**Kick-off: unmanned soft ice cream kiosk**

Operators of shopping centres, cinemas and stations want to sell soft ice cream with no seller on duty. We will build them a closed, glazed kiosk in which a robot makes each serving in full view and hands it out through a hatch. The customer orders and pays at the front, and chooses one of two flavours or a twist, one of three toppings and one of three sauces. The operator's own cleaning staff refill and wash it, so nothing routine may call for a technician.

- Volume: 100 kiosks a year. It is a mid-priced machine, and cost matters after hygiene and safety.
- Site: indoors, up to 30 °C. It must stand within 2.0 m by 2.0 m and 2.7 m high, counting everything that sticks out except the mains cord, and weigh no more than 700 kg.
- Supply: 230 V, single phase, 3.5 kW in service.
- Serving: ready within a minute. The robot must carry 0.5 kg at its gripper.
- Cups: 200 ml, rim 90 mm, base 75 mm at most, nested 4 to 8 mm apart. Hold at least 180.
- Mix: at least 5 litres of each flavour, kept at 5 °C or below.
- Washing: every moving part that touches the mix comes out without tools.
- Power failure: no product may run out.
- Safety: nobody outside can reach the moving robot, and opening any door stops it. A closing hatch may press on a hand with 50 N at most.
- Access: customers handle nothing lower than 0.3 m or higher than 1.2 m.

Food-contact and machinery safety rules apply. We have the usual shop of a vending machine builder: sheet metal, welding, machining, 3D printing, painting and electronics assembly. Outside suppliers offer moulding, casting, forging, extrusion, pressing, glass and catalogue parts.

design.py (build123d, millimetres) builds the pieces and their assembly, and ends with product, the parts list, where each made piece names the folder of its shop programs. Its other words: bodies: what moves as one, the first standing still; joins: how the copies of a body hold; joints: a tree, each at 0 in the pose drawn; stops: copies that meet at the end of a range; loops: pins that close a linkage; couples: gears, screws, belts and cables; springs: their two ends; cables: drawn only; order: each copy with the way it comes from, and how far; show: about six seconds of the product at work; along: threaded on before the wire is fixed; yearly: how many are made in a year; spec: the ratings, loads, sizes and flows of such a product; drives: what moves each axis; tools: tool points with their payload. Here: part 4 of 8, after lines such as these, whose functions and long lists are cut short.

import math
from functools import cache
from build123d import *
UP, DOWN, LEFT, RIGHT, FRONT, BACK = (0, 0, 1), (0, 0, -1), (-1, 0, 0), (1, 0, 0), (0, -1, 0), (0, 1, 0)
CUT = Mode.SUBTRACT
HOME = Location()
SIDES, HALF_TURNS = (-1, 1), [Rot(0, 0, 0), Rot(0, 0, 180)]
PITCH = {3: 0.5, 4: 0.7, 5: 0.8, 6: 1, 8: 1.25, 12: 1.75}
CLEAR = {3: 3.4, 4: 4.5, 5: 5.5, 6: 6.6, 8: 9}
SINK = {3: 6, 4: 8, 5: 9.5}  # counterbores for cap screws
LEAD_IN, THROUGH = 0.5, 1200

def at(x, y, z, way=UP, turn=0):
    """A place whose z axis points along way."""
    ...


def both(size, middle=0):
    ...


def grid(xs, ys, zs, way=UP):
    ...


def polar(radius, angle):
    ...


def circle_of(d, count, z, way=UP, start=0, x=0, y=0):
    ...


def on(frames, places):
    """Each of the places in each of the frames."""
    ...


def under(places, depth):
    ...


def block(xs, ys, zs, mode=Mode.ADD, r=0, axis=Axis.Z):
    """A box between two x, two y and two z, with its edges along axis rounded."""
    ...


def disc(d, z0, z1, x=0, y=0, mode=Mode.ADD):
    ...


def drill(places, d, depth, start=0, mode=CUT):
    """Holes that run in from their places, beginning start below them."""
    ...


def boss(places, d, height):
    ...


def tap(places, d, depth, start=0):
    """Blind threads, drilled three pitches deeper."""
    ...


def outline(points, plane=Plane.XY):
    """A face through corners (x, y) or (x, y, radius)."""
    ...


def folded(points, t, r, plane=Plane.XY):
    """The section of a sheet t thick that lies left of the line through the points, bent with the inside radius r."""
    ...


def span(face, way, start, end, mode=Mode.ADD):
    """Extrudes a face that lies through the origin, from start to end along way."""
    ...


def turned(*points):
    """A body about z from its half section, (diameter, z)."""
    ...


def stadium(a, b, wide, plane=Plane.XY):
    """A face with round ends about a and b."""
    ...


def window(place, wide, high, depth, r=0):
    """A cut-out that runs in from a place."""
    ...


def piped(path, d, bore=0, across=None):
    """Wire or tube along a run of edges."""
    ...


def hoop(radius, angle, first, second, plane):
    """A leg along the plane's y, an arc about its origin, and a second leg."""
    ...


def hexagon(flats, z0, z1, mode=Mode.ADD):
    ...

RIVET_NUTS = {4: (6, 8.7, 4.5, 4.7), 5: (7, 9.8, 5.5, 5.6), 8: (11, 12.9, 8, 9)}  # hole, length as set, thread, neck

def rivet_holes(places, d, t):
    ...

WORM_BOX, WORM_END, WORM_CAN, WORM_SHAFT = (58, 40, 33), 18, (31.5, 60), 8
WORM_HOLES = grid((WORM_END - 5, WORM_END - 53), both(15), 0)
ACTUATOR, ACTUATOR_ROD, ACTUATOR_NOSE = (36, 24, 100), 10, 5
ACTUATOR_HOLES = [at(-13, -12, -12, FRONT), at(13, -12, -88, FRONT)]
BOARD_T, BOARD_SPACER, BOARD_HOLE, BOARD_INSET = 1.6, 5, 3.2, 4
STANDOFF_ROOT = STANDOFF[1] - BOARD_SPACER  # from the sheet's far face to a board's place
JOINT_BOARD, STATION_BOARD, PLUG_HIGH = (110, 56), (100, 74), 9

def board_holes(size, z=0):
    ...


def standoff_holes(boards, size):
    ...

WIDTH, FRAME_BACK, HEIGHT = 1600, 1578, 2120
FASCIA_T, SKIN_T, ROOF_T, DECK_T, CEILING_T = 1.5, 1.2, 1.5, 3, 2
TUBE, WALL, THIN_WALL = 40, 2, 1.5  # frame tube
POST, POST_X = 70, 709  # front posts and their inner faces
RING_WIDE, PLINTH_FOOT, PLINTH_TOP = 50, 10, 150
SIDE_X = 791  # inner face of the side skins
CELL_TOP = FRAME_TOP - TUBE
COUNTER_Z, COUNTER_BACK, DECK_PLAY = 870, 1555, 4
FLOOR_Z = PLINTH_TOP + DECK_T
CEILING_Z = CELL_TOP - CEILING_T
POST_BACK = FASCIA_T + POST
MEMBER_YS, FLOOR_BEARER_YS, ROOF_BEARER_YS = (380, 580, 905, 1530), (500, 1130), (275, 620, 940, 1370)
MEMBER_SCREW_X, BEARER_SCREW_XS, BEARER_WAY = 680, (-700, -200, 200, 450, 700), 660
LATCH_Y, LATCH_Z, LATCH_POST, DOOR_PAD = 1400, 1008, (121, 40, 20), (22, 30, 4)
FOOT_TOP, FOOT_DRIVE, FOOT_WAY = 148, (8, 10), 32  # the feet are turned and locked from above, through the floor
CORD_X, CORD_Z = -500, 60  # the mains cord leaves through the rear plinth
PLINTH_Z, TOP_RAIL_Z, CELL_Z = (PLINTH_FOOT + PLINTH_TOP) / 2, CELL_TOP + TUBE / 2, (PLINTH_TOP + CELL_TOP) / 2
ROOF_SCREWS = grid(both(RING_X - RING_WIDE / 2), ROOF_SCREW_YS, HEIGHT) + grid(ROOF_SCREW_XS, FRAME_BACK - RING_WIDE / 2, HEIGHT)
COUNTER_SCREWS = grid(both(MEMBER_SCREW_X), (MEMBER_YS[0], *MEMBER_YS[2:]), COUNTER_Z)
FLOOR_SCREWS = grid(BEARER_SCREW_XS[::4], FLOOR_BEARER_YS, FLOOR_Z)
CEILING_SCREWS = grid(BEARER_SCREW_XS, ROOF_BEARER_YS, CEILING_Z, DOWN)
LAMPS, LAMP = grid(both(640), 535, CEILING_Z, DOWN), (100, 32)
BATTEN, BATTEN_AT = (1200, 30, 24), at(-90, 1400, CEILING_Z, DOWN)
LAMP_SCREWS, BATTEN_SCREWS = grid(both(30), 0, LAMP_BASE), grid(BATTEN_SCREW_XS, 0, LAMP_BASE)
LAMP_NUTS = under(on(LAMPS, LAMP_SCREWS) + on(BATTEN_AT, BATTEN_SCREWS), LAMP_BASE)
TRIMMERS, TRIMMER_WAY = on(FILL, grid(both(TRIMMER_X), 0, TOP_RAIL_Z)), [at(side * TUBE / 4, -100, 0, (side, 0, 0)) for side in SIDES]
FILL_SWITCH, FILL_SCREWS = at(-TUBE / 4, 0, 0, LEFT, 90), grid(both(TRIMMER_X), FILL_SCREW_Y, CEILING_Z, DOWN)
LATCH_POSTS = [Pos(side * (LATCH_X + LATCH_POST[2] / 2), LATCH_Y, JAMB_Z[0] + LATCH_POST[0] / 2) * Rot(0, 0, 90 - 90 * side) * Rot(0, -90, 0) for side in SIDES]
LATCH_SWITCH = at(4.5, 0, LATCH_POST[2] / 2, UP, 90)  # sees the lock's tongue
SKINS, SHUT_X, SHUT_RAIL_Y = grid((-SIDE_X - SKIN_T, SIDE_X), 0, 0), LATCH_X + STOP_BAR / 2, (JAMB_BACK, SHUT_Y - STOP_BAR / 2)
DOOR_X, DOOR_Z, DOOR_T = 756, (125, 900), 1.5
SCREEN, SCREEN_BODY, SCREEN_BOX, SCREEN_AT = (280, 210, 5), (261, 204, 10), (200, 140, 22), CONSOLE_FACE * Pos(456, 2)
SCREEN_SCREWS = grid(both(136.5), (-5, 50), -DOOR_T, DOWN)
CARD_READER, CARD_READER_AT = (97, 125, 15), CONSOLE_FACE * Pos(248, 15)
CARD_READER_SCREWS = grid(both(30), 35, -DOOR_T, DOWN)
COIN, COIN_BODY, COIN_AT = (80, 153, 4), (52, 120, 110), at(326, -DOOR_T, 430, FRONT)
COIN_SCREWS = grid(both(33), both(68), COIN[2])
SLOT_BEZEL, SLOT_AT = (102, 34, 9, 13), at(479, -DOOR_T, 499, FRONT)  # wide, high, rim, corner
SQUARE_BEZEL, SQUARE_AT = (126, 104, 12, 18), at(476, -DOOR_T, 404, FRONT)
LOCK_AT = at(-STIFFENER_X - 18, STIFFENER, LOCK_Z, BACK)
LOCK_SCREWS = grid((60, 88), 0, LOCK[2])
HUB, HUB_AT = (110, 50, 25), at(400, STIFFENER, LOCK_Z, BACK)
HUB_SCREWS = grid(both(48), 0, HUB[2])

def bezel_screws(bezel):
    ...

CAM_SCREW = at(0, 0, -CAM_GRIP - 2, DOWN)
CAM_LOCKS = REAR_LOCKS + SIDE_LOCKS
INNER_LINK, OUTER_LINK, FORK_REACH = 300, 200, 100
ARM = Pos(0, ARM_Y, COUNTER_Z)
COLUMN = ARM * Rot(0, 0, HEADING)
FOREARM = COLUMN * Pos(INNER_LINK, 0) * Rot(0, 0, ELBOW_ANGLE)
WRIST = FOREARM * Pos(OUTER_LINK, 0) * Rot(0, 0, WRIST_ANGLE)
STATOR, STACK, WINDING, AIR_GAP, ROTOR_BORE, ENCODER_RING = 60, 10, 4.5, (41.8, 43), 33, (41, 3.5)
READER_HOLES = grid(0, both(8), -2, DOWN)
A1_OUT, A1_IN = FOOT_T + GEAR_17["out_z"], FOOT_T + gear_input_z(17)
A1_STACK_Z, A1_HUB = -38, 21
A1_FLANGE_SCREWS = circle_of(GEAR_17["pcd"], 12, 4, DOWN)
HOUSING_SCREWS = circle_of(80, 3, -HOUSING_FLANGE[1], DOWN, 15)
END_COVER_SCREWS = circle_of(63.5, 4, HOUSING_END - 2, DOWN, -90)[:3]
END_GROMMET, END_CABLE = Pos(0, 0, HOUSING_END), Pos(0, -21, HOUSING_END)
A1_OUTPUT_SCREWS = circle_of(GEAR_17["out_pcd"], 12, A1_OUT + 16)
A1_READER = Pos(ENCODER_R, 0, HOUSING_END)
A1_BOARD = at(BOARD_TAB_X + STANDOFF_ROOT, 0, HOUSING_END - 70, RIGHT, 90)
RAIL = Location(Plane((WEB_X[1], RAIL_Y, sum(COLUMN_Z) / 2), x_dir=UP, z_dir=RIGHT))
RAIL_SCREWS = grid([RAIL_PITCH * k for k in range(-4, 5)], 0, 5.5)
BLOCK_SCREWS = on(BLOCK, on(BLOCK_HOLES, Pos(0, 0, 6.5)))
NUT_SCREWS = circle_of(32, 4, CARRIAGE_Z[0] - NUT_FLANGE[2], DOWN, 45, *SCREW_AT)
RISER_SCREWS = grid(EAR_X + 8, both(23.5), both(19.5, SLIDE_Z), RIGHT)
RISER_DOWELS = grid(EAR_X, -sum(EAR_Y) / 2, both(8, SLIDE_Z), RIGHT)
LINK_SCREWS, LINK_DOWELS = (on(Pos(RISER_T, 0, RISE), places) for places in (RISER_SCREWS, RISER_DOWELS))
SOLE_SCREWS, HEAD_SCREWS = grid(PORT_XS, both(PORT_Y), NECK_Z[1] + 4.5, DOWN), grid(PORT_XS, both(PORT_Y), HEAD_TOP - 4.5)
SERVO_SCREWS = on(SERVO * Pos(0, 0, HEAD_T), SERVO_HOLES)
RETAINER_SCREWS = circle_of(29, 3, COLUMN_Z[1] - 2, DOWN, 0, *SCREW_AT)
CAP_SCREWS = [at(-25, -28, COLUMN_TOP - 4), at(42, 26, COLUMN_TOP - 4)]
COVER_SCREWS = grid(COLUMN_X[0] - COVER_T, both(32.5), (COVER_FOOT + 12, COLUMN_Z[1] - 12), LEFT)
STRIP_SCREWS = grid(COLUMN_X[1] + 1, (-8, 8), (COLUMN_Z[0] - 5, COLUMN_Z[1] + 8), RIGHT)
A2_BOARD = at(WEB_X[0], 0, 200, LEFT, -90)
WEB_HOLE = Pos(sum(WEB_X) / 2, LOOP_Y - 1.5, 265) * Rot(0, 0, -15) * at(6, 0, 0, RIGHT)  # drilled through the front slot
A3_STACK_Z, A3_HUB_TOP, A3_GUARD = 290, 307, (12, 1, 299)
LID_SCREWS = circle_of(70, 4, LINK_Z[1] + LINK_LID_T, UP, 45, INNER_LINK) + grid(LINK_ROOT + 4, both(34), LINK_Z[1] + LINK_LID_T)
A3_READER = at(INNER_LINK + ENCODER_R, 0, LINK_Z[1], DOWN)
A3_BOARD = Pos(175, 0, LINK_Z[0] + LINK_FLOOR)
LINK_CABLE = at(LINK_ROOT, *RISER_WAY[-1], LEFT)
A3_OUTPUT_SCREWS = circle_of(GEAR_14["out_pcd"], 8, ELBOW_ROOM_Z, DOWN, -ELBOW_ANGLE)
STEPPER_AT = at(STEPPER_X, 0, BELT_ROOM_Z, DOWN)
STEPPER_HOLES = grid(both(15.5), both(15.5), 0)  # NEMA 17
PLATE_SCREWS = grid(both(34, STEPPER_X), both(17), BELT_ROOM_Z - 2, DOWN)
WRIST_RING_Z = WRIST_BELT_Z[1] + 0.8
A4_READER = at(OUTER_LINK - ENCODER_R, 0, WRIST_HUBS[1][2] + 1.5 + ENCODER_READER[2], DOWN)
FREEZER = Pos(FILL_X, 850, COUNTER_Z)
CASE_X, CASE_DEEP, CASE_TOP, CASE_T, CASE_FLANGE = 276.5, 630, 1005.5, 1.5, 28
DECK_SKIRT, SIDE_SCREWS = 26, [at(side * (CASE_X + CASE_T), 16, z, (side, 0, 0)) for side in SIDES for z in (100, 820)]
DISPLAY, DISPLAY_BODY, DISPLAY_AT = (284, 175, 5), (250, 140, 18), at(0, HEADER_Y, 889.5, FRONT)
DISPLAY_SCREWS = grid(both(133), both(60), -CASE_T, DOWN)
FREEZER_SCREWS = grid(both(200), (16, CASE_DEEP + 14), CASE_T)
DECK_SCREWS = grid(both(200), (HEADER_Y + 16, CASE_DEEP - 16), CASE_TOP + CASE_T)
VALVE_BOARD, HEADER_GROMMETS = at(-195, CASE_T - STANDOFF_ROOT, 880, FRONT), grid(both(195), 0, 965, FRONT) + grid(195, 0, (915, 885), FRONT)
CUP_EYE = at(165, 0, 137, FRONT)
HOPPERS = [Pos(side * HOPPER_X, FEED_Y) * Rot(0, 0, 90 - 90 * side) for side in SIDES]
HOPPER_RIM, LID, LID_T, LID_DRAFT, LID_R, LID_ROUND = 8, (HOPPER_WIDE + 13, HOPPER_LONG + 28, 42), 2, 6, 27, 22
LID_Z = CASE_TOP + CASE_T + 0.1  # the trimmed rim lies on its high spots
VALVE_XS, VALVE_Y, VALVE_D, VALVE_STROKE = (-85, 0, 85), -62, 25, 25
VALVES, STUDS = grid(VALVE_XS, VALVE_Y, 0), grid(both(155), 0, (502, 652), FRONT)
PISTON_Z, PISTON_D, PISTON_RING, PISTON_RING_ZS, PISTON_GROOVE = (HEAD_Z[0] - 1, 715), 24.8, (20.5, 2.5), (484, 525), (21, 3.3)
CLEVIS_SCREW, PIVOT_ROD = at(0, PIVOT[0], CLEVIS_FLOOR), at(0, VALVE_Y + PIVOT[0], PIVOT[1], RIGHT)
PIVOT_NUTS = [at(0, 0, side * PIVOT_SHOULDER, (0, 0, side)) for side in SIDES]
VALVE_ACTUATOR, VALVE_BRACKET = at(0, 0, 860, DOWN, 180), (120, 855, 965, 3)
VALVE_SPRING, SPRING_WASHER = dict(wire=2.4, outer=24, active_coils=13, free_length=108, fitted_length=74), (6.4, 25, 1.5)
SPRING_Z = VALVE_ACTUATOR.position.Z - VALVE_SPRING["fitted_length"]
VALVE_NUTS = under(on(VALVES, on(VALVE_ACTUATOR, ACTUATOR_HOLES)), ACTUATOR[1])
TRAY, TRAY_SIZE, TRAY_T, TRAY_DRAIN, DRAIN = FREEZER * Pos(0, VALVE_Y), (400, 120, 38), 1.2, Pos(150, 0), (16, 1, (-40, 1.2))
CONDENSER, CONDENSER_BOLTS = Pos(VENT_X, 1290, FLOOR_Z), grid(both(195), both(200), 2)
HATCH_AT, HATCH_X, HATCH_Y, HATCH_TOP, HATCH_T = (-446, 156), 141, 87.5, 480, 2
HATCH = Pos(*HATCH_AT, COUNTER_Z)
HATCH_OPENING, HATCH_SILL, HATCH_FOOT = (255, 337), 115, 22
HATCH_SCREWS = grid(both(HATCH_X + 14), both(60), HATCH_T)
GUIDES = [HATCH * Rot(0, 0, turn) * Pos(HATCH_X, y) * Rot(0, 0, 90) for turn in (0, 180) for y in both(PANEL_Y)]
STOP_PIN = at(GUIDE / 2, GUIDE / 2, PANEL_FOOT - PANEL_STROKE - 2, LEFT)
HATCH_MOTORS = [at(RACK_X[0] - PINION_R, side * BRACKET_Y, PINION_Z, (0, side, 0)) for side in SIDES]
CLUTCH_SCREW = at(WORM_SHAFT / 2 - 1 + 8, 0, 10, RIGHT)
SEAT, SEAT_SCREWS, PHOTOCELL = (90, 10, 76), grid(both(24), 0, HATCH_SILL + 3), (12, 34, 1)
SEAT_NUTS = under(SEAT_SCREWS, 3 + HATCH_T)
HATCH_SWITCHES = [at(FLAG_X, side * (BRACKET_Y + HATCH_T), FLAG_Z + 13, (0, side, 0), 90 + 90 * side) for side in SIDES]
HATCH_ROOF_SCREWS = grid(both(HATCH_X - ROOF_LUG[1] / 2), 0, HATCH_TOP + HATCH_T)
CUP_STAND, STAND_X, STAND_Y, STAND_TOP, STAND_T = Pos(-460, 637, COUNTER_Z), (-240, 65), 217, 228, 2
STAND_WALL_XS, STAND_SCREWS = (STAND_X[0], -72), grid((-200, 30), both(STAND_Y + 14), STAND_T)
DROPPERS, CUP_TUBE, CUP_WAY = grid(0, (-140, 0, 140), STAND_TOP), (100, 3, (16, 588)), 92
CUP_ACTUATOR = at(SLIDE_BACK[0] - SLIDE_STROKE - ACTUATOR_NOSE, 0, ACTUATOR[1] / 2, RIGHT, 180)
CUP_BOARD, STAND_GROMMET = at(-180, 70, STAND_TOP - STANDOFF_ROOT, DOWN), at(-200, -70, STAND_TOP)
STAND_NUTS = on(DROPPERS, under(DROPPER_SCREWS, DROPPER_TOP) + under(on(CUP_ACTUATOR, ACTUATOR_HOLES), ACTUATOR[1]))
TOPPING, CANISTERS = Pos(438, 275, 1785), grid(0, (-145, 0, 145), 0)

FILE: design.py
CANISTER_LONG, CANISTER_WIDE, CANISTER_TOP, CANISTER_T, CANISTER_END, TROUGH_R, TROUGH_LEAN = 250, 80, 185, 3, 8, 14, 25
SHELF_Z, SHELF_T, SHELF_Y, AUGER_MOTOR_X = -35, 2, 187, 262
AUGER_MOTOR, AUGER_WAY = at(AUGER_MOTOR_X, 0, 0, LEFT, 90), 27
AUGER, AUGER_START, AUGER_HUB = (11, 20, 12, 4), 26, (26.4, 3, 22, 57)
AUGER_SCREW = at(WORM_SHAFT / 2 - 1 + 8, 0, 7.5, RIGHT)  # locked where it just touches the flat, so that the hub drives and yet slides off
# A hood over the auger keeps the topping from running out by itself; a plug locates the lid
HOOD_LONG, HOOD_Z, LID_PLUG_T, LID_PLAY = 50, (14.5, 19.5), 8, 0.75
# With its chute drawn and two thumb nuts off, a canister slides off its motor for filling and washing
CANISTER_STUD, STUD_SLOT = 25, 25
CANISTER_SCREWS = grid((CANISTER_END / 2, CANISTER_LONG - CANISTER_END / 2), 0, SHELF_Z - SHELF_T, DOWN)
HANGERS, HANGER_Z = grid((20, 235), both(72.5), 0), (SHELF_Z, CEILING_Z - TOPPING.position.Z)
HANGER_TOPS, HANGER_FEET = on(HANGERS, Pos(0, 0, HANGER_Z[1] + CEILING_T)), on(HANGERS, at(0, 0, SHELF_Z - SHELF_T, DOWN))
ELBOW, CHUTE_AT, CHUTE = (40, 50, (-34, 20)), Pos(-20, 0), (30, 2, (-554, -20))
CHUTE_SCREW = CHUTE_AT * at(0, CHUTE[0] / 2 + 12, -27, BACK)
OUTLET, TOPPING_BOARD = (62, 34, (-590, -544)), Pos(565, 450, CEILING_Z + STANDOFF_ROOT)


def trough_line(inset=0):
    half, lean = CANISTER_WIDE / 2 - inset, math.radians(TROUGH_LEAN)
    apex = -(TROUGH_R + CANISTER_T - inset) / math.sin(lean)
    return [(-half, CANISTER_TOP), (-half, apex + half / math.tan(lean)), (0, apex), (half, apex + half / math.tan(lean)), (half, CANISTER_TOP)]


@cache
def make_trough():
    with BuildPart() as trough:
        span(folded(trough_line(), CANISTER_T, TROUGH_R, Plane.YZ), RIGHT, CANISTER_END, CANISTER_LONG - CANISTER_END)
    return trough.part


@cache
def make_canister_end():
    with BuildPart() as end:
        block((0, CANISTER_END), both(CANISTER_WIDE / 2), (SHELF_Z, CANISTER_TOP))
        drill(at(0, 0, 0, LEFT), AUGER_WAY, CANISTER_END)
        tap(CANISTER_SCREWS[0], 4, 11, SHELF_T)
    return end.part


@cache
def make_canister_lid():
    with BuildPart() as lid:
        block((-2, CANISTER_LONG + 2), both(CANISTER_WIDE / 2 + 2), (CANISTER_TOP, CANISTER_TOP + CANISTER_T), r=4)
    return lid.part


@cache
def make_lid_plug():
    with BuildPart() as plug:
        block(both(CANISTER_LONG / 2 - CANISTER_END - LID_PLAY, CANISTER_LONG / 2), both(CANISTER_WIDE / 2 - CANISTER_T - LID_PLAY), (CANISTER_TOP - LID_PLUG_T, CANISTER_TOP), r=4)
    return plug.part


def hood_line():
    apex, slope = trough_line(CANISTER_T)[2][1], math.tan(math.radians(TROUGH_LEAN))
    return [(side * (z - apex) * slope, z) for side in SIDES for z in HOOD_Z[::side]]


@cache
def make_auger_hood():
    with BuildPart() as hood:
        span(outline(hood_line(), Plane.YZ), RIGHT, CANISTER_END, CANISTER_END + HOOD_LONG)
    return hood.part


@cache
def make_topping():
    line = trough_line(CANISTER_T + 0.02)
    with BuildPart() as heap:
        span(outline([(*p, TROUGH_R * (0 < k < 4)) for k, p in enumerate(line)], Plane.YZ), RIGHT, CANISTER_END + 0.1, CANISTER_LONG - CANISTER_END - 0.1)
        block((0, CANISTER_LONG), both(CANISTER_WIDE), (HOOD_Z[1] + 0.1, CANISTER_TOP - LID_PLUG_T - 2), Mode.INTERSECT)
    return heap.part


@cache
def make_shelf():
    with BuildPart() as shelf:
        span(folded([(-2, SHELF_Z - SHELF_T), (AUGER_MOTOR_X, SHELF_Z - SHELF_T), (AUGER_MOTOR_X, 46)], SHELF_T, SHELF_T, Plane.XZ), BACK, *both(SHELF_Y))
        for x, y, z in (stud.position for stud in on(CANISTERS, CANISTER_SCREWS)):
            span(stadium((x, y), (x - STUD_SLOT, y), CLEAR[4]), UP, z, SHELF_Z, CUT)
        drill(HANGER_FEET, CLEAR[5], SHELF_T)
        drill(on(CANISTERS, on(AUGER_MOTOR, WORM_HOLES)), CLEAR[4], SHELF_T, -SHELF_T)
        drill(on(CANISTERS, AUGER_MOTOR), 14, SHELF_T, -SHELF_T)
    return shelf.part


@cache
def make_hanger():
    with BuildPart() as rod:
        disc(10, *HANGER_Z)
        tap([at(0, 0, HANGER_Z[1]), at(0, 0, HANGER_Z[0], DOWN)], 5, 12)
    return rod.part


@cache
def make_auger_hub():
    (d, face, shoulder, end), core = AUGER_HUB, 2 * AUGER[0] - AUGER[3] - 0.04
    with BuildPart() as hub:
        turned((0, 26), (WORM_SHAFT + 0.02, 26), (WORM_SHAFT + 0.02, face + LEAD_IN), (WORM_SHAFT + 1.02, face), (d, face), (d, shoulder - 1), (d - 2, shoulder), (core, shoulder), (core, end - 1), (core - 2, end), (0, end))
        drill(AUGER_SCREW, 4, d / 2, -3)
    return hub.part


@cache
def make_elbow():
    long, wide, zs = ELBOW
    with BuildPart() as elbow:
        block((-long, 0), both(wide / 2), zs, r=4, axis=Axis.X)
        drill(at(0, 0, 0, RIGHT), AUGER_WAY, long - 4)
        drill(CHUTE_AT * at(0, 0, zs[0], DOWN), CHUTE[0] - 2 * CHUTE[1], -zs[0])
        drill(CHUTE_AT * at(0, 0, zs[0], DOWN), CHUTE[0] + 0.25, CHUTE[2][1] - zs[0])
        drill(CHUTE_SCREW, 4, wide / 2)
    return elbow.part


@cache
def make_outlet():
    mouth, neck, (low, high) = OUTLET
    seat, grip = CHUTE[2][0], CHUTE[0] + 0.2
    with BuildPart() as outlet:
        turned((mouth - 4, low), (mouth, low), (mouth, low + 2), (neck, high - 2), (neck, high), (grip + 1, high), (grip, high - LEAD_IN), (grip, seat), (CHUTE[0] - 2 * CHUTE[1], seat), (CHUTE[0] - 2 * CHUTE[1], seat - 2))
    return outlet.part


# ---------------------------------------------------------------- sauces: three hooped spouts, fed by pumps in the base
SAUCE_XS, HOOP_R, HOOP_ANGLE, HOOP_TOP, SAUCE_TUBE, HOOP_LEGS = (0, 70, 140), 60, 165, 275, (10, 6), (250, 15)
SAUCE_SPOUTS = grid(SAUCE_XS, 80, COUNTER_Z)
HOOP_PLANE = Plane((0, HOOP_R, HOOP_TOP - HOOP_R - SAUCE_TUBE[0] / 2), x_dir=BACK, z_dir=RIGHT)
BULKHEAD = (16, 1.5, 16)  # thread, pitch, length
SPOUT_TAIL = HOOP_PLANE.origin.Z - HOOP_LEGS[0]
RACK, RACK_SIZE, RACK_T, RACK_SCREWS = Pos(SAUCE_XS[1], 330, FLOOR_Z), (360, 60, 460), 2, grid(both(150), 35, 2)
PUMP_XS, PUMP_Z, PUMP_SCREWS, BOTTLE = (-115, 0, 115), 400, grid(both(34), 0, 3), (110, 260, 40)
PUMPS, RACK_BOARDS = grid(PUMP_XS, 0, PUMP_Z, FRONT), grid(both(80), STANDOFF_ROOT, 240, BACK)
PUMP_NUTS = under(on(PUMPS, PUMP_SCREWS), 3)
BOTTLES = grid(PUMP_XS, -BOTTLE[0] / 2 - 15, 0)


@cache
def make_sauce_spout():
    with BuildPart() as spout:
        piped(hoop(HOOP_R, HOOP_ANGLE, *HOOP_LEGS, HOOP_PLANE), *SAUCE_TUBE)
    return spout.part


@cache
def make_spout_flange():
    (d, _, long), bore = BULKHEAD, SAUCE_TUBE[0] + 0.1
    with BuildPart() as flange:
        turned((bore, -long), (d - 2, -long), (d, 1 - long), (d, -2.5), (d - 2.4, -2.5), (d - 2.4, 0), (24, 0), (24, 6), (bore, 6))
    return flange.part


@cache
def make_hose_union():
    with BuildPart() as union:
        turned((SAUCE_TUBE[0] - 0.04, 16), (18, 16), (18, -4), (15, -8), (15, -22), (8, -22), (8, -6), (SAUCE_TUBE[1], -6), (SAUCE_TUBE[1], 0), (SAUCE_TUBE[0] - 0.04, 0))
    return union.part


@cache
def make_bottle_bung():
    """It seals in the bottle's neck and round the hose; air follows the sauce through a filter"""
    neck = BOTTLE[2]
    with BuildPart() as bung:
        turned((8, -14), (neck - 6, -14), (neck - 3.6, -10), (neck - 3.6, 0), (neck + 4, 0), (neck + 4, 6), (8, 6))
        disc(12, 6, 14, 13)  # vent filter
    return bung.part


@cache
def make_pump_rack():
    wide, foot, high = RACK_SIZE
    with BuildPart() as rack:
        span(folded([(0, high), (0, 0), (foot, 0)], RACK_T, RACK_T, Plane.YZ), RIGHT, *both(wide / 2))
        drill(RACK_SCREWS, CLEAR[5], RACK_T)
        drill(PUMPS, 39, RACK_T)
        rivet_holes(PUMP_NUTS, 4, RACK_T)
        standoff_holes(RACK_BOARDS, STATION_BOARD)
    return rack.part


@cache
def make_pump():
    """With push-in ports for 8 hose; one piece, its rollers at rest"""
    with BuildPart() as pump:
        block(both(41), both(27), (0, 3), r=8)
        block(both(27), both(27), (3, 38), r=12)
        disc(37, -68, 0)
        boss(grid(0, 27, 20, BACK) + grid(0, -27, 20, FRONT), 14, 12)
        drill(PUMP_SCREWS, CLEAR[4], 3)
    return pump.part


# ---------------------------------------------------------------- electrical box, behind the left rear door
BOX, BOX_SIZE, BOX_T, BOX_END_T, BOX_LIP = Pos(-420, 1150, FLOOR_Z), (560, 110, 620), 1.5, 2, 26
BOX_FOOT_SCREWS = grid(both(230), 65, BOX_END_T)
BOX_COVER_SCREWS = grid(both(BOX_SIZE[0] / 2 - BOX_LIP / 2 - 1), BOX_SIZE[1] + 1, (60, BOX_SIZE[2] - 60), BACK)
DIN_RAILS, DIN_RAIL_LENGTH, DIN_RAIL_SCREWS = grid(0, BOX_T, (500, 360), BACK), 480, grid(both(225), 0, 1)  # EN 60715, 35 x 7.5
# Isolator and breakers sit on a short raised rail, so that their levers stand out through the cover
RAIL_SPACER, BREAKER_RAIL_LENGTH, BREAKER_RAIL_X, BREAKER_WINDOW = (4.3, 10, 35), 144, -156, (147, 48)
BREAKER_RAIL, BREAKER_RAIL_SCREWS = DIN_RAILS[0] * Pos(BREAKER_RAIL_X, 0, 1 + RAIL_SPACER[2]), grid(both(50), 0, 1)
RAIL_SPACERS, SWITCHGEAR_RAILS = on(Pos(BREAKER_RAIL_X, 0), BREAKER_RAIL_SCREWS), [*DIN_RAILS, BREAKER_RAIL]
SWITCHGEAR = {  # wide, high and deep; rail; places along it
    "Isolator": ((36, 85, 68), 2, (-54,)), "Earth leakage breaker": ((36, 85, 68), 2, (-18,)), "Circuit breaker": ((18, 85, 68), 2, (9, 27, 45, 63)),
    "Terminal strip": ((90, 60, 46), 0, (-38,)), "Contactor": ((45, 80, 84), 0, (32, 77, 122, 167, 212)), "Safety relay": ((22.5, 99, 92), 1, (-215, 192, 215)),
    "Controller": ((130, 90, 75), 1, (-130,)), "Ordering computer": ((120, 100, 60), 1, (0,)), "Router": ((45, 90, 80), 1, (84,)),
    "Small fuse": ((6.2, 60, 62), 1, (110, 116.2, 122.4)), "Freezer fuse": ((6.2, 60, 62), 1, (128.6,)), "Station fuse": ((6.2, 60, 62), 1, (134.8, 141, 147.2)), "Diode terminal": ((6.2, 60, 46), 1, (233,))}
LARGE_SUPPLY, LARGE_SUPPLY_HOLES, LARGE_SUPPLIES = (215, 115, 30), grid(both(75), both(25), -BOX_T, DOWN), grid(both(125), BOX_T, 210, BACK)
SMALL_SUPPLY, SMALL_SUPPLY_HOLES, SMALL_SUPPLY_AT = (129, 97, 30), [at(-52.5, -38.5, -BOX_T, DOWN), at(52.5, 38.5, -BOX_T, DOWN)], at(-100, BOX_T, 75, BACK)
FAN, FAN_AT = (92, 25), at(-148, 53, BOX_SIZE[2] - BOX_END_T, DOWN)
FAN_SCREWS = [at(side * 41.25, side * 41.25, FAN[1]) for side in SIDES]
CASE_FANS = on(FREEZER, grid((-70, 40), 470, -DECK_T, DOWN))
EARTH_STUD = at(200, BOX_T, 60, BACK)
# Weld studs for the earth wires: on the right front post, both rear posts and the freezer, then on the front door and both rear doors
BOND_Z = 660
BONDS = [at(POST_X + POST / 2, POST_BACK, BOND_Z, BACK), *grid(both(SIDE_X - TUBE / 2), FRAME_BACK - TUBE, BOND_Z, FRONT), FREEZER * at(-230, CASE_T, 120, BACK),
         at(620, 0, BOND_Z, BACK), *grid(both(680), FRAME_BACK, BOND_Z, FRONT)]
# One stop button is for staff at the box; the other is outside, on the left skin beside the hatch
STOP_AT, OUTER_STOP, STOP_SCREWS = at(170, BOX_SIZE[1] + 1, 440, BACK), at(0, 250, 790, LEFT), grid(both(26), 0, 0, DOWN)
STOPS = ((BOX * STOP_AT, 1), (SKINS[0] * OUTER_STOP, SKIN_T))
GROMMET = 20
BOX_GROMMETS = grid((-210, -85, -58, -31, -4, 115, 182, 25, 55, 245, 85), 45, BOX_SIZE[2]) + grid(245, 76.5, BOX_SIZE[2])
COUNTER_GROMMETS = [at(733, 1484, COUNTER_Z), CUP_STAND * Pos(-160, 70), *grid(both(730), LATCH_Y, COUNTER_Z), at(-630, 130, COUNTER_Z)]
CEILING_GROMMETS = [at(733, 1484, CELL_TOP), at(720, 347, CELL_TOP)]
CORD_D, PLUG_D = 11.5, 70

MAINS_GLAND, MAINS_PLUG = at(-630, 1340, FLOOR_Z), at(CORD_X, 1700, PLUG_D / 2, BACK)
CABLE_SLEEVES = [COLUMN * WEB_HOLE * Pos(0, 0, -10.5), COLUMN * LINK_CABLE * Pos(0, 0, -9), ARM * END_CABLE * Pos(0, 0, -5.5), *on([*LAMPS, BATTEN_AT], Pos(0, 0, -9))]
DOOR_SWITCH, FLOOR_SWITCHES = (36, 56, 20), [Pos(-620, 52, FLOOR_Z), *(at(x, FRAME_BACK - 32, FLOOR_Z, UP, 180) for x in both(120))]
DOOR_SWITCHES = FLOOR_SWITCHES + on(LATCH_POSTS, LATCH_SWITCH) + on(TRIMMERS[1], FILL_SWITCH)
SWITCH_GRIP = 15
SWITCH_SCREWS = grid(both(10), 23, SWITCH_GRIP)
SWITCH_NUTS = under(SWITCH_SCREWS, SWITCH_GRIP)
SHELL_NUTS = under(BOX_COVER_SCREWS + on(DIN_RAILS, DIN_RAIL_SCREWS) + on(DIN_RAILS[0], RAIL_SPACERS), 1)
FAN_NUTS = under(on(FAN_AT, FAN_SCREWS), FAN[1])
FLOOR_NUTS = {4: on(FLOOR_SWITCHES, SWITCH_NUTS), 5: under(on(BOX, BOX_FOOT_SCREWS), BOX_END_T) + under(on(RACK, RACK_SCREWS), RACK_T), 8: under(on(CONDENSER, CONDENSER_BOLTS), 2)}
# Rivet nuts M4, by where they sit
STEEL_NUTS = {"member": under(COUNTER_SCREWS, DECK_T), "bearer": under(FLOOR_SCREWS, DECK_T) + under(CEILING_SCREWS, CEILING_T), "roof": under(ROOF_SCREWS, ROOF_T),
              "switch": on(DOOR_SWITCHES, SWITCH_NUTS), "pump": on(RACK, PUMP_NUTS), "shell": on(BOX, SHELL_NUTS), "fan": on(BOX, FAN_NUTS), "lamp": LAMP_NUTS,
              "case fan": under(on(CASE_FANS, FAN_SCREWS), FAN[1])}
STAINLESS_NUTS = {"counter": under(on(HATCH, HATCH_SCREWS), HATCH_T) + under(on(CUP_STAND, STAND_SCREWS), STAND_T) + under(on(FREEZER, FREEZER_SCREWS), CASE_T),
                  "deck": on(FREEZER, under(DECK_SCREWS, CASE_T)), "valve": on(FREEZER, VALVE_NUTS), "seat": on(HATCH, SEAT_NUTS), "stand": on(CUP_STAND, STAND_NUTS),
                  "hatch switch": on(HATCH, on(HATCH_SWITCHES, SWITCH_NUTS)), "side": on(FREEZER, under(SIDE_SCREWS, CASE_T))}
CASH_BOX, CASH_BOX_AT, WASTE_AT = (150, 200, 180), Pos(COIN_AT.position.X, 140, FLOOR_Z), Pos(*tuple((TRAY * TRAY_DRAIN).position)[:2], FLOOR_Z)


def on_rail(name):
    _, row, xs = SWITCHGEAR[name]
    return [BOX * SWITCHGEAR_RAILS[row] * Pos(x, 0, 7.5) for x in xs]


def fan_slots(fan, zs):
    for x in range(-36, 37, 9):
        half = math.sqrt(41 ** 2 - x ** 2)
        span(stadium(*((fan.position.X + x, y) for y in both(half, fan.position.Y)), 6), UP, *zs, CUT)


def stop_holes(place, t):
    drill(on(place, STOP_SCREWS), CLEAR[4], t, -t)
    drill(place, 16, t)


@cache
def make_box_shell():
    (wide, deep, high), x = BOX_SIZE, BOX_SIZE[0] / 2
    with BuildPart() as shell:
        span(folded([(BOX_LIP - x, deep), (-x, deep), (-x, 0), (x, 0), (x, deep), (x - BOX_LIP, deep)], BOX_T, BOX_T), UP, BOX_END_T, high - BOX_END_T)
        rivet_holes(SHELL_NUTS, 4, BOX_T)
        drill(on(LARGE_SUPPLIES, LARGE_SUPPLY_HOLES) + [EARTH_STUD], CLEAR[4], BOX_T)
        drill(on(SMALL_SUPPLY_AT, SMALL_SUPPLY_HOLES), CLEAR[3], BOX_T)
    return shell.part


@cache
def make_box_bottom():
    with BuildPart() as plate:
        block(both(BOX_SIZE[0] / 2), (0, BOX_SIZE[1]), (0, BOX_END_T), r=2 * BOX_T)
        drill(BOX_FOOT_SCREWS, CLEAR[5], BOX_END_T)
    return plate.part


@cache
def make_box_top():
    zs = (BOX_SIZE[2] - BOX_END_T, BOX_SIZE[2])
    with BuildPart() as plate:
        block(both(BOX_SIZE[0] / 2), (0, BOX_SIZE[1]), zs, r=2 * BOX_T)
        drill(BOX_GROMMETS, GROMMET, BOX_END_T)
        rivet_holes(FAN_NUTS, 4, BOX_END_T)
        fan_slots(FAN_AT, zs)
    return plate.part


@cache
def make_box_cover():
    wide, deep, high = BOX_SIZE
    with BuildPart() as cover:
        block(both(wide / 2), (deep, deep + 1), (1, high), r=3, axis=Axis.Y)
        drill(BOX_COVER_SCREWS, CLEAR[5], 1)
        stop_holes(STOP_AT, 1)
        window(BREAKER_RAIL * Pos(0, 0, deep), *BREAKER_WINDOW, deep, 1)
        for x in range(-120, 121, 15):
            span(stadium((x, 30), (x, 90), 6, Plane.XZ), BACK, deep, deep + 1, CUT)
    return cover.part


def din_rail(length, screws):
    with BuildPart() as rail:
        span(folded([(-17.5, 6.5), (-13.5, 6.5), (-13.5, 0), (13.5, 0), (13.5, 6.5), (17.5, 6.5)], 1, 0.8, Plane.YZ), RIGHT, *both(length / 2))
        drill(screws, CLEAR[5], 1)
    return rail.part


@cache
def make_din_rail():
    return din_rail(DIN_RAIL_LENGTH, DIN_RAIL_SCREWS + RAIL_SPACERS)


@cache
def make_breaker_rail():
    return din_rail(BREAKER_RAIL_LENGTH, BREAKER_RAIL_SCREWS)


@cache
def make_rail_unit(name):
    """Switchgear and controllers that clip onto the rail."""
    wide, high, deep = SWITCHGEAR[name][0]
    with BuildPart() as unit:
        block(both(wide / 2 - 0.2), both(high / 2), (-4, deep - 18))
        block(both(wide / 2 - 0.2), both(22.5), (0, deep))
        span(outline([(k * y, z) for k in SIDES for y, z in ((17.9, -4), (17.1, -1.6), (17.1, -1.05), (17.55, -1.05), (17.55, 0))[::-k]], Plane.YZ), RIGHT, *both(wide), CUT)
        for side in SIDES:
            for y in (16.4, 19.2):  # the sprung latches
                block(both(wide), (side * y, side * (y + 1.15)), (-4 * (y > 18), 12), CUT)
    return unit.part


@cache
def make_supply(size):
    wide, high, deep = size
    with BuildPart() as supply:
        block(both(wide / 2), both(high / 2), (0, deep), r=1)
        block((wide / 2 - 16, wide / 2), both(high / 2 - 4), (18, deep), CUT)  # terminals
        drill(*((LARGE_SUPPLY_HOLES, 4) if size == LARGE_SUPPLY else (SMALL_SUPPLY_HOLES, 3)), 6, BOX_T)
    return supply.part


@cache
def make_fan():
    """One piece, its rotor at rest"""
    side, thick = FAN
    with BuildPart() as fan:
        block(both(side / 2), both(side / 2), (0, thick), r=5)
        Hole(side / 2 - 2, THROUGH)
        disc(36, 0, thick - 2)
        for angle in (0, 90):
            span(stadium(polar(-44.5, angle + 45), polar(44.5, angle + 45), 4), UP, 0, 3)
        with PolarLocations(29, 7):
            add(Pos(0, 0, thick / 2) * Rot(35, 0, 0) * Solid.make_box(26, 22, 1.2, Plane((-14, -11, -0.6))))
        drill(FAN_SCREWS, CLEAR[4], thick)
    return fan.part


@cache
def make_stop_button():
    with BuildPart() as button:
        block(both(34), both(34), (0, 50), r=5)
        turned((0, 50), (26, 50), (26, 68), (40, 68), (40, 76), (30, 82), (0, 82))
        drill(STOP_SCREWS, 4, 8)
    return button.part


@cache
def make_door_switch():
    wide, long, high = DOOR_SWITCH
    with BuildPart() as switch:
        block(both(wide / 2), both(long / 2), (0, high), r=3)
        drill(SWITCH_SCREWS, CLEAR[4], high)
        drill(SWITCH_SCREWS, SINK[4], high, -high)
    return switch.part


@cache
def make_gland():
    with BuildPart() as gland:
        turned((0, -10), (20, -10), (20, 5), (23, 8), (23, 22), (16, 27), (0, 27))
        hexagon(24, 0, 5)
        Hole(CORD_D / 2, THROUGH)
    return gland.part


@cache
def make_mains_plug():
    """IEC 60309, 32 A, two poles and earth"""
    with BuildPart() as plug:
        turned((0, 0), (32, 0), (38, 28), (62, 54), (PLUG_D, 94), (PLUG_D, 106), (57.3, 106), (57.3, 152), (49.7, 152), (49.7, 107), (0, 107))
        for place, d in zip(circle_of(25, 3, 107, UP, 90), (8, 6, 6)):
            boss(place, d, 44)
    return plug.part


@cache
def make_cash_box():
    wide, long, high = CASH_BOX
    with BuildPart() as box:
        block(both(wide / 2), both(long / 2), (0, high), r=6)
        block(both(wide / 2 - 1), both(long / 2 - 1), (1, high - 1), CUT, r=5)
        window(Pos(0, -70, high), 40, 50, 1, 3)
    return box.part


# ---------------------------------------------------------------- bill of materials: count, body (or a body for each share of the copies), and what it is
STEEL, SHEET, GALVANISED, STAINLESS, TURNING_STEEL, BRONZE = "mild steel S235", "steel DC01", "galvanised steel DX51D", "stainless steel 304", "stainless steel 303", "phosphor bronze"
ALUMINIUM, ALU_SHEET, PROFILE, ACETAL, ACRYLIC, BOARD = "aluminium 6061-T6", "aluminium 5052-H32", "aluminium 6063-T6", "acetal (POM)", "acrylic", "FR4"
BLACK, WHITE, YELLOW, AMBER, ORANGE, SLATE = "#1b1b1b paint", "white paint", "#ffd21f paint", "#ffb81c paint", "#ff7a2e paint", "#3b474c paint"
SILVER, GREY, SATIN, MIRROR, RUBBER = "aluminium", "grey anodised aluminium", "stainless steel", "chrome", "black rubber"
INOX, LOCKED = {"finish": SATIN, "material": STAINLESS}, {"lock": "medium-strength thread lock"}  # A2 stainless screws in food or wet; screws that turn or shake


def made(material, finish, **words):
    return {"material": material, "finish": finish, **words}


def bought(name, finish=None, material=None, grams=None, **words):
    return {"bought": name, **({"finish": finish, "material": material, "grams": grams} if finish else {}), **words}


def threads(places, d, depth, start=0, male=False, pitch=None):
    """The threads of a bought part, running in from their places."""
    ends = [[[round(v, 3) for v in (place * Pos(0, 0, -z)).position] for z in (start, start + depth)] for place in on(places, HOME)]
    return [{"male": male, "d": d, "pitch": pitch or PITCH[d], "from": a, "to": b} for a, b in ends]


def rivet_nut(d, metal="steel"):
    _, long, thread, _ = RIVET_NUTS[d]
    return bought(f"thin-head rivet nut M{d} for sheet to 3, {metal}, as set", "zinc steel" if metal == "steel" else metal, metal, round(d * d / 14, 1), threads=threads(HOME, d, thread, long - thread))


# Like small parts are ordered under one name: the piece, and each of its uses with its body and places
COMMON = {
    "Grommet": (bought("grommet 20 for 2 sheet", RUBBER, "rubber EPDM", 2), {
        "Bearer grommet": ("frame", [at(BEARER_WAY, y + side * TUBE / 4, TOP_RAIL_Z, (0, side, 0)) for side in SIDES for y in ROOF_BEARER_YS[1:]]),
        "Ceiling grommet": ("frame", CEILING_GROMMETS),
        "End cover grommet": ("frame", [ARM * END_GROMMET]),
        "Stand grommet": ("frame", [CUP_STAND * STAND_GROMMET]),
        "Box grommet": ("frame", on(BOX, BOX_GROMMETS))}),
    "Thin sheet grommet": (bought("grommet 20 for 1.5 sheet", RUBBER, "rubber EPDM", 2), {
        "Cord grommet": ("frame", [at(CORD_X, FRAME_BACK + (side - 1) * RING_WIDE / 2, CORD_Z, (0, side, 0)) for side in SIDES]),
        "Trimmer grommet": ("frame", on(TRIMMERS[1], TRIMMER_WAY)),
        "Header grommet": ("frame", on(FREEZER, HEADER_GROMMETS))}),
    "Board standoff": (bought("STANDOFF M3x8"), {
        "Base standoff": ("frame", on(ARM * A1_BOARD, board_holes(JOINT_BOARD, -STANDOFF_ROOT))),
        "Valve standoff": ("frame", on(FREEZER * VALVE_BOARD, board_holes(STATION_BOARD, -STANDOFF_ROOT))),
        "Cup standoff": ("frame", on(CUP_STAND * CUP_BOARD, board_holes(STATION_BOARD, -STANDOFF_ROOT))),
        "Topping standoff": ("frame", on(TOPPING_BOARD, board_holes(STATION_BOARD, -STANDOFF_ROOT))),
        "Rack standoff": ("frame", on(on(RACK, RACK_BOARDS), board_holes(STATION_BOARD, -STANDOFF_ROOT)))}),
    "Button screw M3x6": (bought("ISO7380 M3x6") | LOCKED, {
        "Base encoder screw": ("frame", on(ARM * A1_READER, READER_HOLES)),
        "Column cover screw": ("column", on(COLUMN, COVER_SCREWS)),
        "Strip screw": ("column", on(COLUMN, STRIP_SCREWS)),
        "Elbow encoder screw": ("carriage", on(COLUMN * A3_READER, READER_HOLES)),
        "Small supply screw": ("frame", on(BOX * SMALL_SUPPLY_AT, SMALL_SUPPLY_HOLES)),
        "Stepper screw": ("forearm", on(FOREARM * STEPPER_AT * Pos(0, 0, 2), STEPPER_HOLES))}),
    "Button screw M3x8": (bought("ISO7380 M3x8"), {
        "Card reader screw": ("front door", on(CARD_READER_AT, CARD_READER_SCREWS)),
        "End cover screw": ("frame", on(ARM, END_COVER_SCREWS)),
        "Base board screw": ("frame", on(ARM * A1_BOARD, board_holes(JOINT_BOARD, BOARD_SPACER + BOARD_T))),
        "Link lid screw": ("carriage", on(COLUMN, LID_SCREWS)),
        "Valve board screw": ("frame", on(FREEZER * VALVE_BOARD, board_holes(STATION_BOARD, BOARD_SPACER + BOARD_T))),
        "Cup board screw": ("frame", on(CUP_STAND * CUP_BOARD, board_holes(STATION_BOARD, BOARD_SPACER + BOARD_T))),
        "Topping board screw": ("frame", on(TOPPING_BOARD, board_holes(STATION_BOARD, BOARD_SPACER + BOARD_T))),
        "Rack board screw": ("frame", on(on(RACK, RACK_BOARDS), board_holes(STATION_BOARD, BOARD_SPACER + BOARD_T)))}),
    "Button screw M4x8": (bought("ISO7380 M4x8") | LOCKED, {
        "Hatch motor screw": ("frame", on(on(HATCH, HATCH_MOTORS), on(Pos(0, 0, HATCH_T), WORM_HOLES))),
        "Auger motor screw": ("frame", on(on(on(TOPPING, CANISTERS), AUGER_MOTOR), on(Pos(0, 0, SHELF_T), WORM_HOLES))),
        "Stop button screw": ("frame", [place for stop, t in STOPS for place in on(under(stop, t), STOP_SCREWS)]),
        "Tongue screw": (("left door cam", "right door cam", "left window cam", "right window cam"), on(CAM_LOCKS, CAM_SCREW))}),
    "Button screw M4x12": (bought("ISO7380 M4x12"), {
        "Floor screw": ("frame", FLOOR_SCREWS),
        "Ceiling screw": ("frame", CEILING_SCREWS),
        "Lamp screw": ("frame", on(LAMPS, LAMP_SCREWS) + on(BATTEN_AT, BATTEN_SCREWS)),
        "Roof screw": ("frame", ROOF_SCREWS),
        "Coin acceptor screw": ("front door", on(COIN_AT, COIN_SCREWS)),
        "Box cover screw": ("frame", on(BOX, BOX_COVER_SCREWS)),
        "Mounting rail screw": ("frame", on(BOX, on(DIN_RAILS, DIN_RAIL_SCREWS)))}),
    "Button screw M4x35": (bought("ISO7380 M4x35"), {
        "Door hub screw": ("front door", on(HUB_AT, HUB_SCREWS)),
        "Cup actuator screw": ("frame", on(on(CUP_STAND, DROPPERS), on(CUP_ACTUATOR, ACTUATOR_HOLES))),
        "Fan screw": ("frame", on(BOX * FAN_AT, FAN_SCREWS)),
        "Case fan screw": ("frame", on(CASE_FANS, FAN_SCREWS))}),
    "Button screw M5x12": (bought("ISO7380 M5x12") | LOCKED, {
        "Hanger top screw": ("frame", on(TOPPING, HANGER_TOPS)),
        "Box foot screw": ("frame", on(BOX, BOX_FOOT_SCREWS)),
        "Pump rack screw": ("frame", on(RACK, RACK_SCREWS))}),
    "Stainless screw M4x12": (bought("ISO7380 M4x12") | INOX, {
        "Counter screw": ("frame", COUNTER_SCREWS),
        "Deck screw": ("frame", on(FREEZER, DECK_SCREWS)),
        "Side screw": ("frame", on(FREEZER, SIDE_SCREWS)),
        "Freezer screw": ("frame", on(FREEZER, FREEZER_SCREWS)),
        "Hatch screw": ("frame", on(HATCH, HATCH_SCREWS)),
        "Hatch roof screw": ("frame", on(HATCH, HATCH_ROOF_SCREWS)),
        "Stand screw": ("frame", on(CUP_STAND, STAND_SCREWS))}),
    "Stainless screw M4x16": (bought("ISO7380 M4x16") | INOX, {
        "Seat screw": ("frame", on(HATCH, SEAT_SCREWS))}),
    "Stainless screw M5x12": (bought("ISO7380 M5x12") | INOX, {
        "Knob screw": ("frame", on(on(FREEZER, HOPPERS), at(0, 0, LID_Z + LID[2], DOWN))),
        "Hanger foot screw": ("frame", on(TOPPING, HANGER_FEET))}),
    "Cap screw M3x10": (bought("ISO4762 M3x10") | LOCKED, {
        "Rail screw": ("column", on(COLUMN * RAIL, RAIL_SCREWS)),
        "Block screw": ("carriage", on(COLUMN, BLOCK_SCREWS)),
        "Elbow output screw": ("forearm", on(FOREARM, A3_OUTPUT_SCREWS))}),
    "Cap screw M4x16": (bought("ISO4762 M4x16") | LOCKED, {
        "Housing screw": ("frame", on(ARM, HOUSING_SCREWS)),
        "Column foot screw": ("column", on(COLUMN, SOLE_SCREWS)),
        "Nut screw": ("carriage", on(COLUMN, NUT_SCREWS)),
        "Link screw": ("carriage", on(COLUMN, LINK_SCREWS)),
        "Riser screw": ("carriage", on(COLUMN, RISER_SCREWS))}),
    "Dowel 4x12": (bought("ISO2338 4x12"), {
        "Link dowel": ("carriage", on(COLUMN, on(LINK_DOWELS, Pos(0, 0, -6)))),
        "Riser dowel": ("carriage", on(COLUMN, under(RISER_DOWELS, 6))),
        "Panel stop pin": ("frame", on(GUIDES, STOP_PIN))}),
    "Button screw M3x5": (bought("ISO7380 M3x5"), {
        "Touch screen screw": ("front door", on(SCREEN_AT, SCREEN_SCREWS)),
        "Display screw": ("frame", on(FREEZER * DISPLAY_AT, DISPLAY_SCREWS))}),
    "Button screw M3x10": (bought("ISO7380 M3x10"), {
        "Bezel screw": ("front door", on(SLOT_AT, bezel_screws(SLOT_BEZEL)) + on(SQUARE_AT, bezel_screws(SQUARE_BEZEL))),
        "Elbow board screw": ("carriage", on(COLUMN * A3_BOARD, board_holes(JOINT_BOARD, BOARD_SPACER + BOARD_T)))}),
    "Locked screw M3x8": (bought("ISO7380 M3x8") | LOCKED, {
        "Retainer screw": ("column", on(COLUMN, RETAINER_SCREWS)),
        "Stepper plate screw": ("forearm", on(FOREARM, PLATE_SCREWS))}),
    "Cap screw M3x20": (bought("ISO4762 M3x20") | LOCKED, {
        "Base flange screw": ("frame", on(ARM, A1_FLANGE_SCREWS)),
        "Neck screw": ("column", on(COLUMN, A1_OUTPUT_SCREWS)),
        "Cap screw": ("column", on(COLUMN, CAP_SCREWS))}),
    "Cap screw M4x25": (bought("ISO4762 M4x25") | LOCKED, {
        "Servo screw": ("column", on(COLUMN, SERVO_SCREWS)),
        "Door switch screw": ("frame", on(DOOR_SWITCHES, SWITCH_SCREWS))}),
    "Cap screw M4x35": (bought("ISO4762 M4x35"), {
        "Lock screw": ("front door", on(LOCK_AT, LOCK_SCREWS)),
        "Valve actuator screw": ("frame", on(on(FREEZER, VALVES), on(VALVE_ACTUATOR, ACTUATOR_HOLES)))}),
    "Set screw M4x8": (bought("ISO4026 M4x8") | INOX | LOCKED, {
        "Auger screw": (("auger 1", "auger 2", "auger 3"), on(on(on(TOPPING, CANISTERS), AUGER_MOTOR), AUGER_SCREW)),
        "Clutch screw": (("door pinion", "shutter pinion"), on(on(HATCH, HATCH_MOTORS), CLUTCH_SCREW))}),
    "Nut M4": (bought("ISO4032 M4"), {
        "Coin acceptor nut": ("front door", on(COIN_AT, on(COIN_SCREWS, at(0, 0, -COIN[2] - DOOR_T, DOWN)))),
        "Earth nut": ("frame", [BOX * EARTH_STUD * Pos(0, 0, 0.5)])}),
    "Thin nut M6": (bought("ISO4035 M6") | INOX, {
        "Draw rod nut": (("valve 1", "valve 2", "valve 3"), on(on(FREEZER, VALVES), VALVE_ACTUATOR * Pos(0, 0, VALVE_STROKE + ACTUATOR_NOSE))),
        "Spring nut": (("valve 1", "valve 2", "valve 3"), on(on(FREEZER, VALVES), [at(0, 0, SPRING_Z - SPRING_WASHER[2], DOWN), Pos(0, 0, SPRING_Z)]))}),
    "Thin nut M12x1": (bought("ISO4035 M12x1") | INOX, {
        "Fill photocell nut": ("frame", on(FREEZER * CUP_EYE, [HOME, at(0, 0, -CASE_T, DOWN)])),
        "Photocell nut": ("frame", [HATCH * at(0, 0, HATCH_SILL - 2 * HATCH_T, DOWN)])}),
    "Knurled nut M6": (bought("DIN466 M6") | INOX, {
        "Thumb nut": (("valve 1", "valve 2", "valve 3"), on(on(FREEZER, VALVES), Pos(0, 0, PISTON_Z[1]))),
        "Pivot nut": ("frame", on(FREEZER * PIVOT_ROD, PIVOT_NUTS))}),
    "Board spacer": (bought("spacer 3.2 x 6 x 5", "brass", "brass", 0.9), {
        "Lift board spacer": ("column", on(COLUMN * A2_BOARD, board_holes(JOINT_BOARD))),
        "Elbow board spacer": ("carriage", on(COLUMN * A3_BOARD, board_holes(JOINT_BOARD)))}),
    "Encoder ring": (bought("magnetic ring 33 x 41 for an absolute encoder", "black plastic", "steel", 10), {
        "Base encoder ring": ("base rotor", [ARM * Pos(0, 0, A1_IN - A1_HUB)]),
        "Elbow encoder ring": ("elbow rotor", [COLUMN * Pos(INNER_LINK, 0, A3_HUB_TOP - ENCODER_RING[1])]),
        "Wrist encoder ring": ("wrist", [WRIST * Pos(0, 0, WRIST_RING_Z)])}),
    "Encoder": (bought("absolute encoder head 5 V, multiturn by a Wiegand counter that needs no supply", "black plastic", "PC", 5, threads=threads(READER_HOLES, 3, 6, 2)), {
        "Base encoder": ("frame", [ARM * A1_READER]),
        "Elbow encoder": ("carriage", [COLUMN * A3_READER]),
        "Wrist encoder": ("forearm", [FOREARM * A4_READER])}),
    "Photocell": (bought("diffuse photocell M12 x 1, 24 V", "black plastic", "PBT", 12, threads=threads(HOME, PHOTOCELL[0], 28, male=True, pitch=PHOTOCELL[2])), {
        "Fill photocell": ("frame", [FREEZER * CUP_EYE * Pos(0, 0, 8)]),
        "Cup photocell": ("frame", [HATCH * Pos(0, 0, HATCH_SILL + SEAT[1] - 0.5)])}),
    "Fan": (bought("fan 92 x 25, 24 V 2 W", "black plastic", "PBT", 90), {
        "Box fan": ("frame", [BOX * FAN_AT]),
        "Case fan": ("frame", CASE_FANS)}),
}

PARTS = {
    # Welded frame and skins
    "Front post": (2, "frame", made(STEEL, BLACK)),
    "Front plinth": (1, "frame", made(STEEL, BLACK)),
    "Side plinth": (2, "frame", made(STEEL, BLACK)),
    "Rear plinth": (1, "frame", made(STEEL, BLACK)),
    "Top side rail": (2, "frame", made(STEEL, BLACK)),
    "Top rear rail": (1, "frame", made(STEEL, BLACK)),
    "Top front rail": (1, "frame", made(STEEL, BLACK)),
    "Crush sleeve": (4, "frame", made(STEEL, BLACK)),
    "Rear post": (2, "frame", made(STEEL, BLACK)),
    "Side rail": (2, "frame", made(STEEL, BLACK)),
    "Front rail": (3, "frame", made(STEEL, BLACK)),
    "Glazing bar": (2, "frame", made(STEEL, BLACK)),
    "Jamb": (2, "frame", made(STEEL, BLACK)),
    "Side sill": (2, "frame", made(STEEL, BLACK)),
    "Latch post": (2, "frame", made(STEEL, BLACK)),
    "Shut post": (2, "frame", made(STEEL, WHITE)),
    "Shut rail": (2, "frame", made(STEEL, YELLOW)),
    "Cross member": (4, "frame", made(STEEL, BLACK)),
    "Bearer": (6, "frame", made(STEEL, BLACK)),
    "Trimmer": (2, "frame", made(STEEL, BLACK)),
    "Castor plate": (4, "frame", made(STEEL, BLACK)),
    "Arm plate": (1, "frame", made(STEEL, BLACK)),
    "Lock keeper": (1, "frame", made(STEEL, BLACK)),
    "Cam keeper": (1, "frame", made(STEEL, BLACK)),
    "Left skin": (1, "frame", made(SHEET, BLACK)),
    "Side skin": (1, "frame", made(SHEET, BLACK)),
    "Kick plate": (2, "frame", made(ALU_SHEET, BLACK)),
    "Corner filler": (2, "frame", made(STEEL, BLACK)),
    "Fascia": (1, "frame", made(SHEET, BLACK)),

    "Castor fork": (4, "frame", bought("swivel castor 75, 200 kg", "zinc steel", "steel", 330)),
    "Castor wheel": (4, "frame", bought("swivel castor 75, 200 kg", "dark grey plastic", "PA6", 120)),
    "Castor bolt": (16, "frame", bought("ISO4017 M8x12")),
    "Levelling foot": (4, "frame", bought("levelling foot 60, M12 x 130, hexagon 8 at its top", "blackened steel", "steel", 220, threads=threads(Pos(0, 0, FOOT_TOP - FOOT_DRIVE[1]), 12, 115, male=True))),
    "Foot nut": (4, "frame", bought("ISO4032 M12")),
    # Decks, lamps, glass and trims
    "Floor": (1, "frame", made(ALU_SHEET, "aluminium")),
    "Rivet nut": (sum(map(len, STEEL_NUTS.values())), "frame", rivet_nut(4)),
    "Stainless rivet nut": (sum(map(len, STAINLESS_NUTS.values())), "frame", rivet_nut(4, SATIN)),
    "Floor rivet nut": (4, "frame", rivet_nut(5)),
    "Counter": (1, "frame", made(ALU_SHEET, WHITE)),
    "Well grommet": (1, "frame", bought("edge grommet 120 for 3 sheet", RUBBER, "rubber EPDM", 12)),
    "Counter grommet": (5, "frame", bought("grommet 20 for 3 sheet", RUBBER, "rubber EPDM", 2)),
    "Ceiling": (1, "frame", made(ALU_SHEET, SLATE)),
    "Ceiling lamp": (2, "frame", bought("LED surface downlight 24 V 6 W", "white plastic", "PC", 140)),
    "Rear lamp": (1, "frame", bought("LED batten 1200, 24 V 18 W", "white plastic", "PC", 380)),
    "Roof": (1, "frame", made(ALU_SHEET, BLACK)),
    "Roof lid": (1, "frame", made(ALU_SHEET, BLACK)),
    "Lid tray": (1, "frame", made(ALU_SHEET, SLATE)),
    "Roof lid nut": (2, "frame", bought("CLINCH M5")),
    "Roof lid screw": (2, "frame", bought("knurled thumb screw M5 x 50, stainless", SATIN, STAINLESS, 17, threads=threads(HOME, 5, 50, male=True))),
    "Rear liner": (2, "frame", made(ALU_SHEET, WHITE)),
    "Front pane": (1, "frame", bought("tempered glass 6, cut to drawing", "clear", "glass", 19300)),
    "Window arch": (1, "frame", made(PROFILE, YELLOW)),
    "Window sill": (1, "frame", made(PROFILE, YELLOW)),
    # Sign
    "Sign face": (2, "frame", made(SHEET, BLACK)),
    "Sign sole": (1, "frame", made(STEEL, BLACK)),
    "Sign spacer": (3, "frame", made(STEEL, BLACK)),
    "Sign band": (1, "frame", made(ACRYLIC, "#ffd21f plastic")),
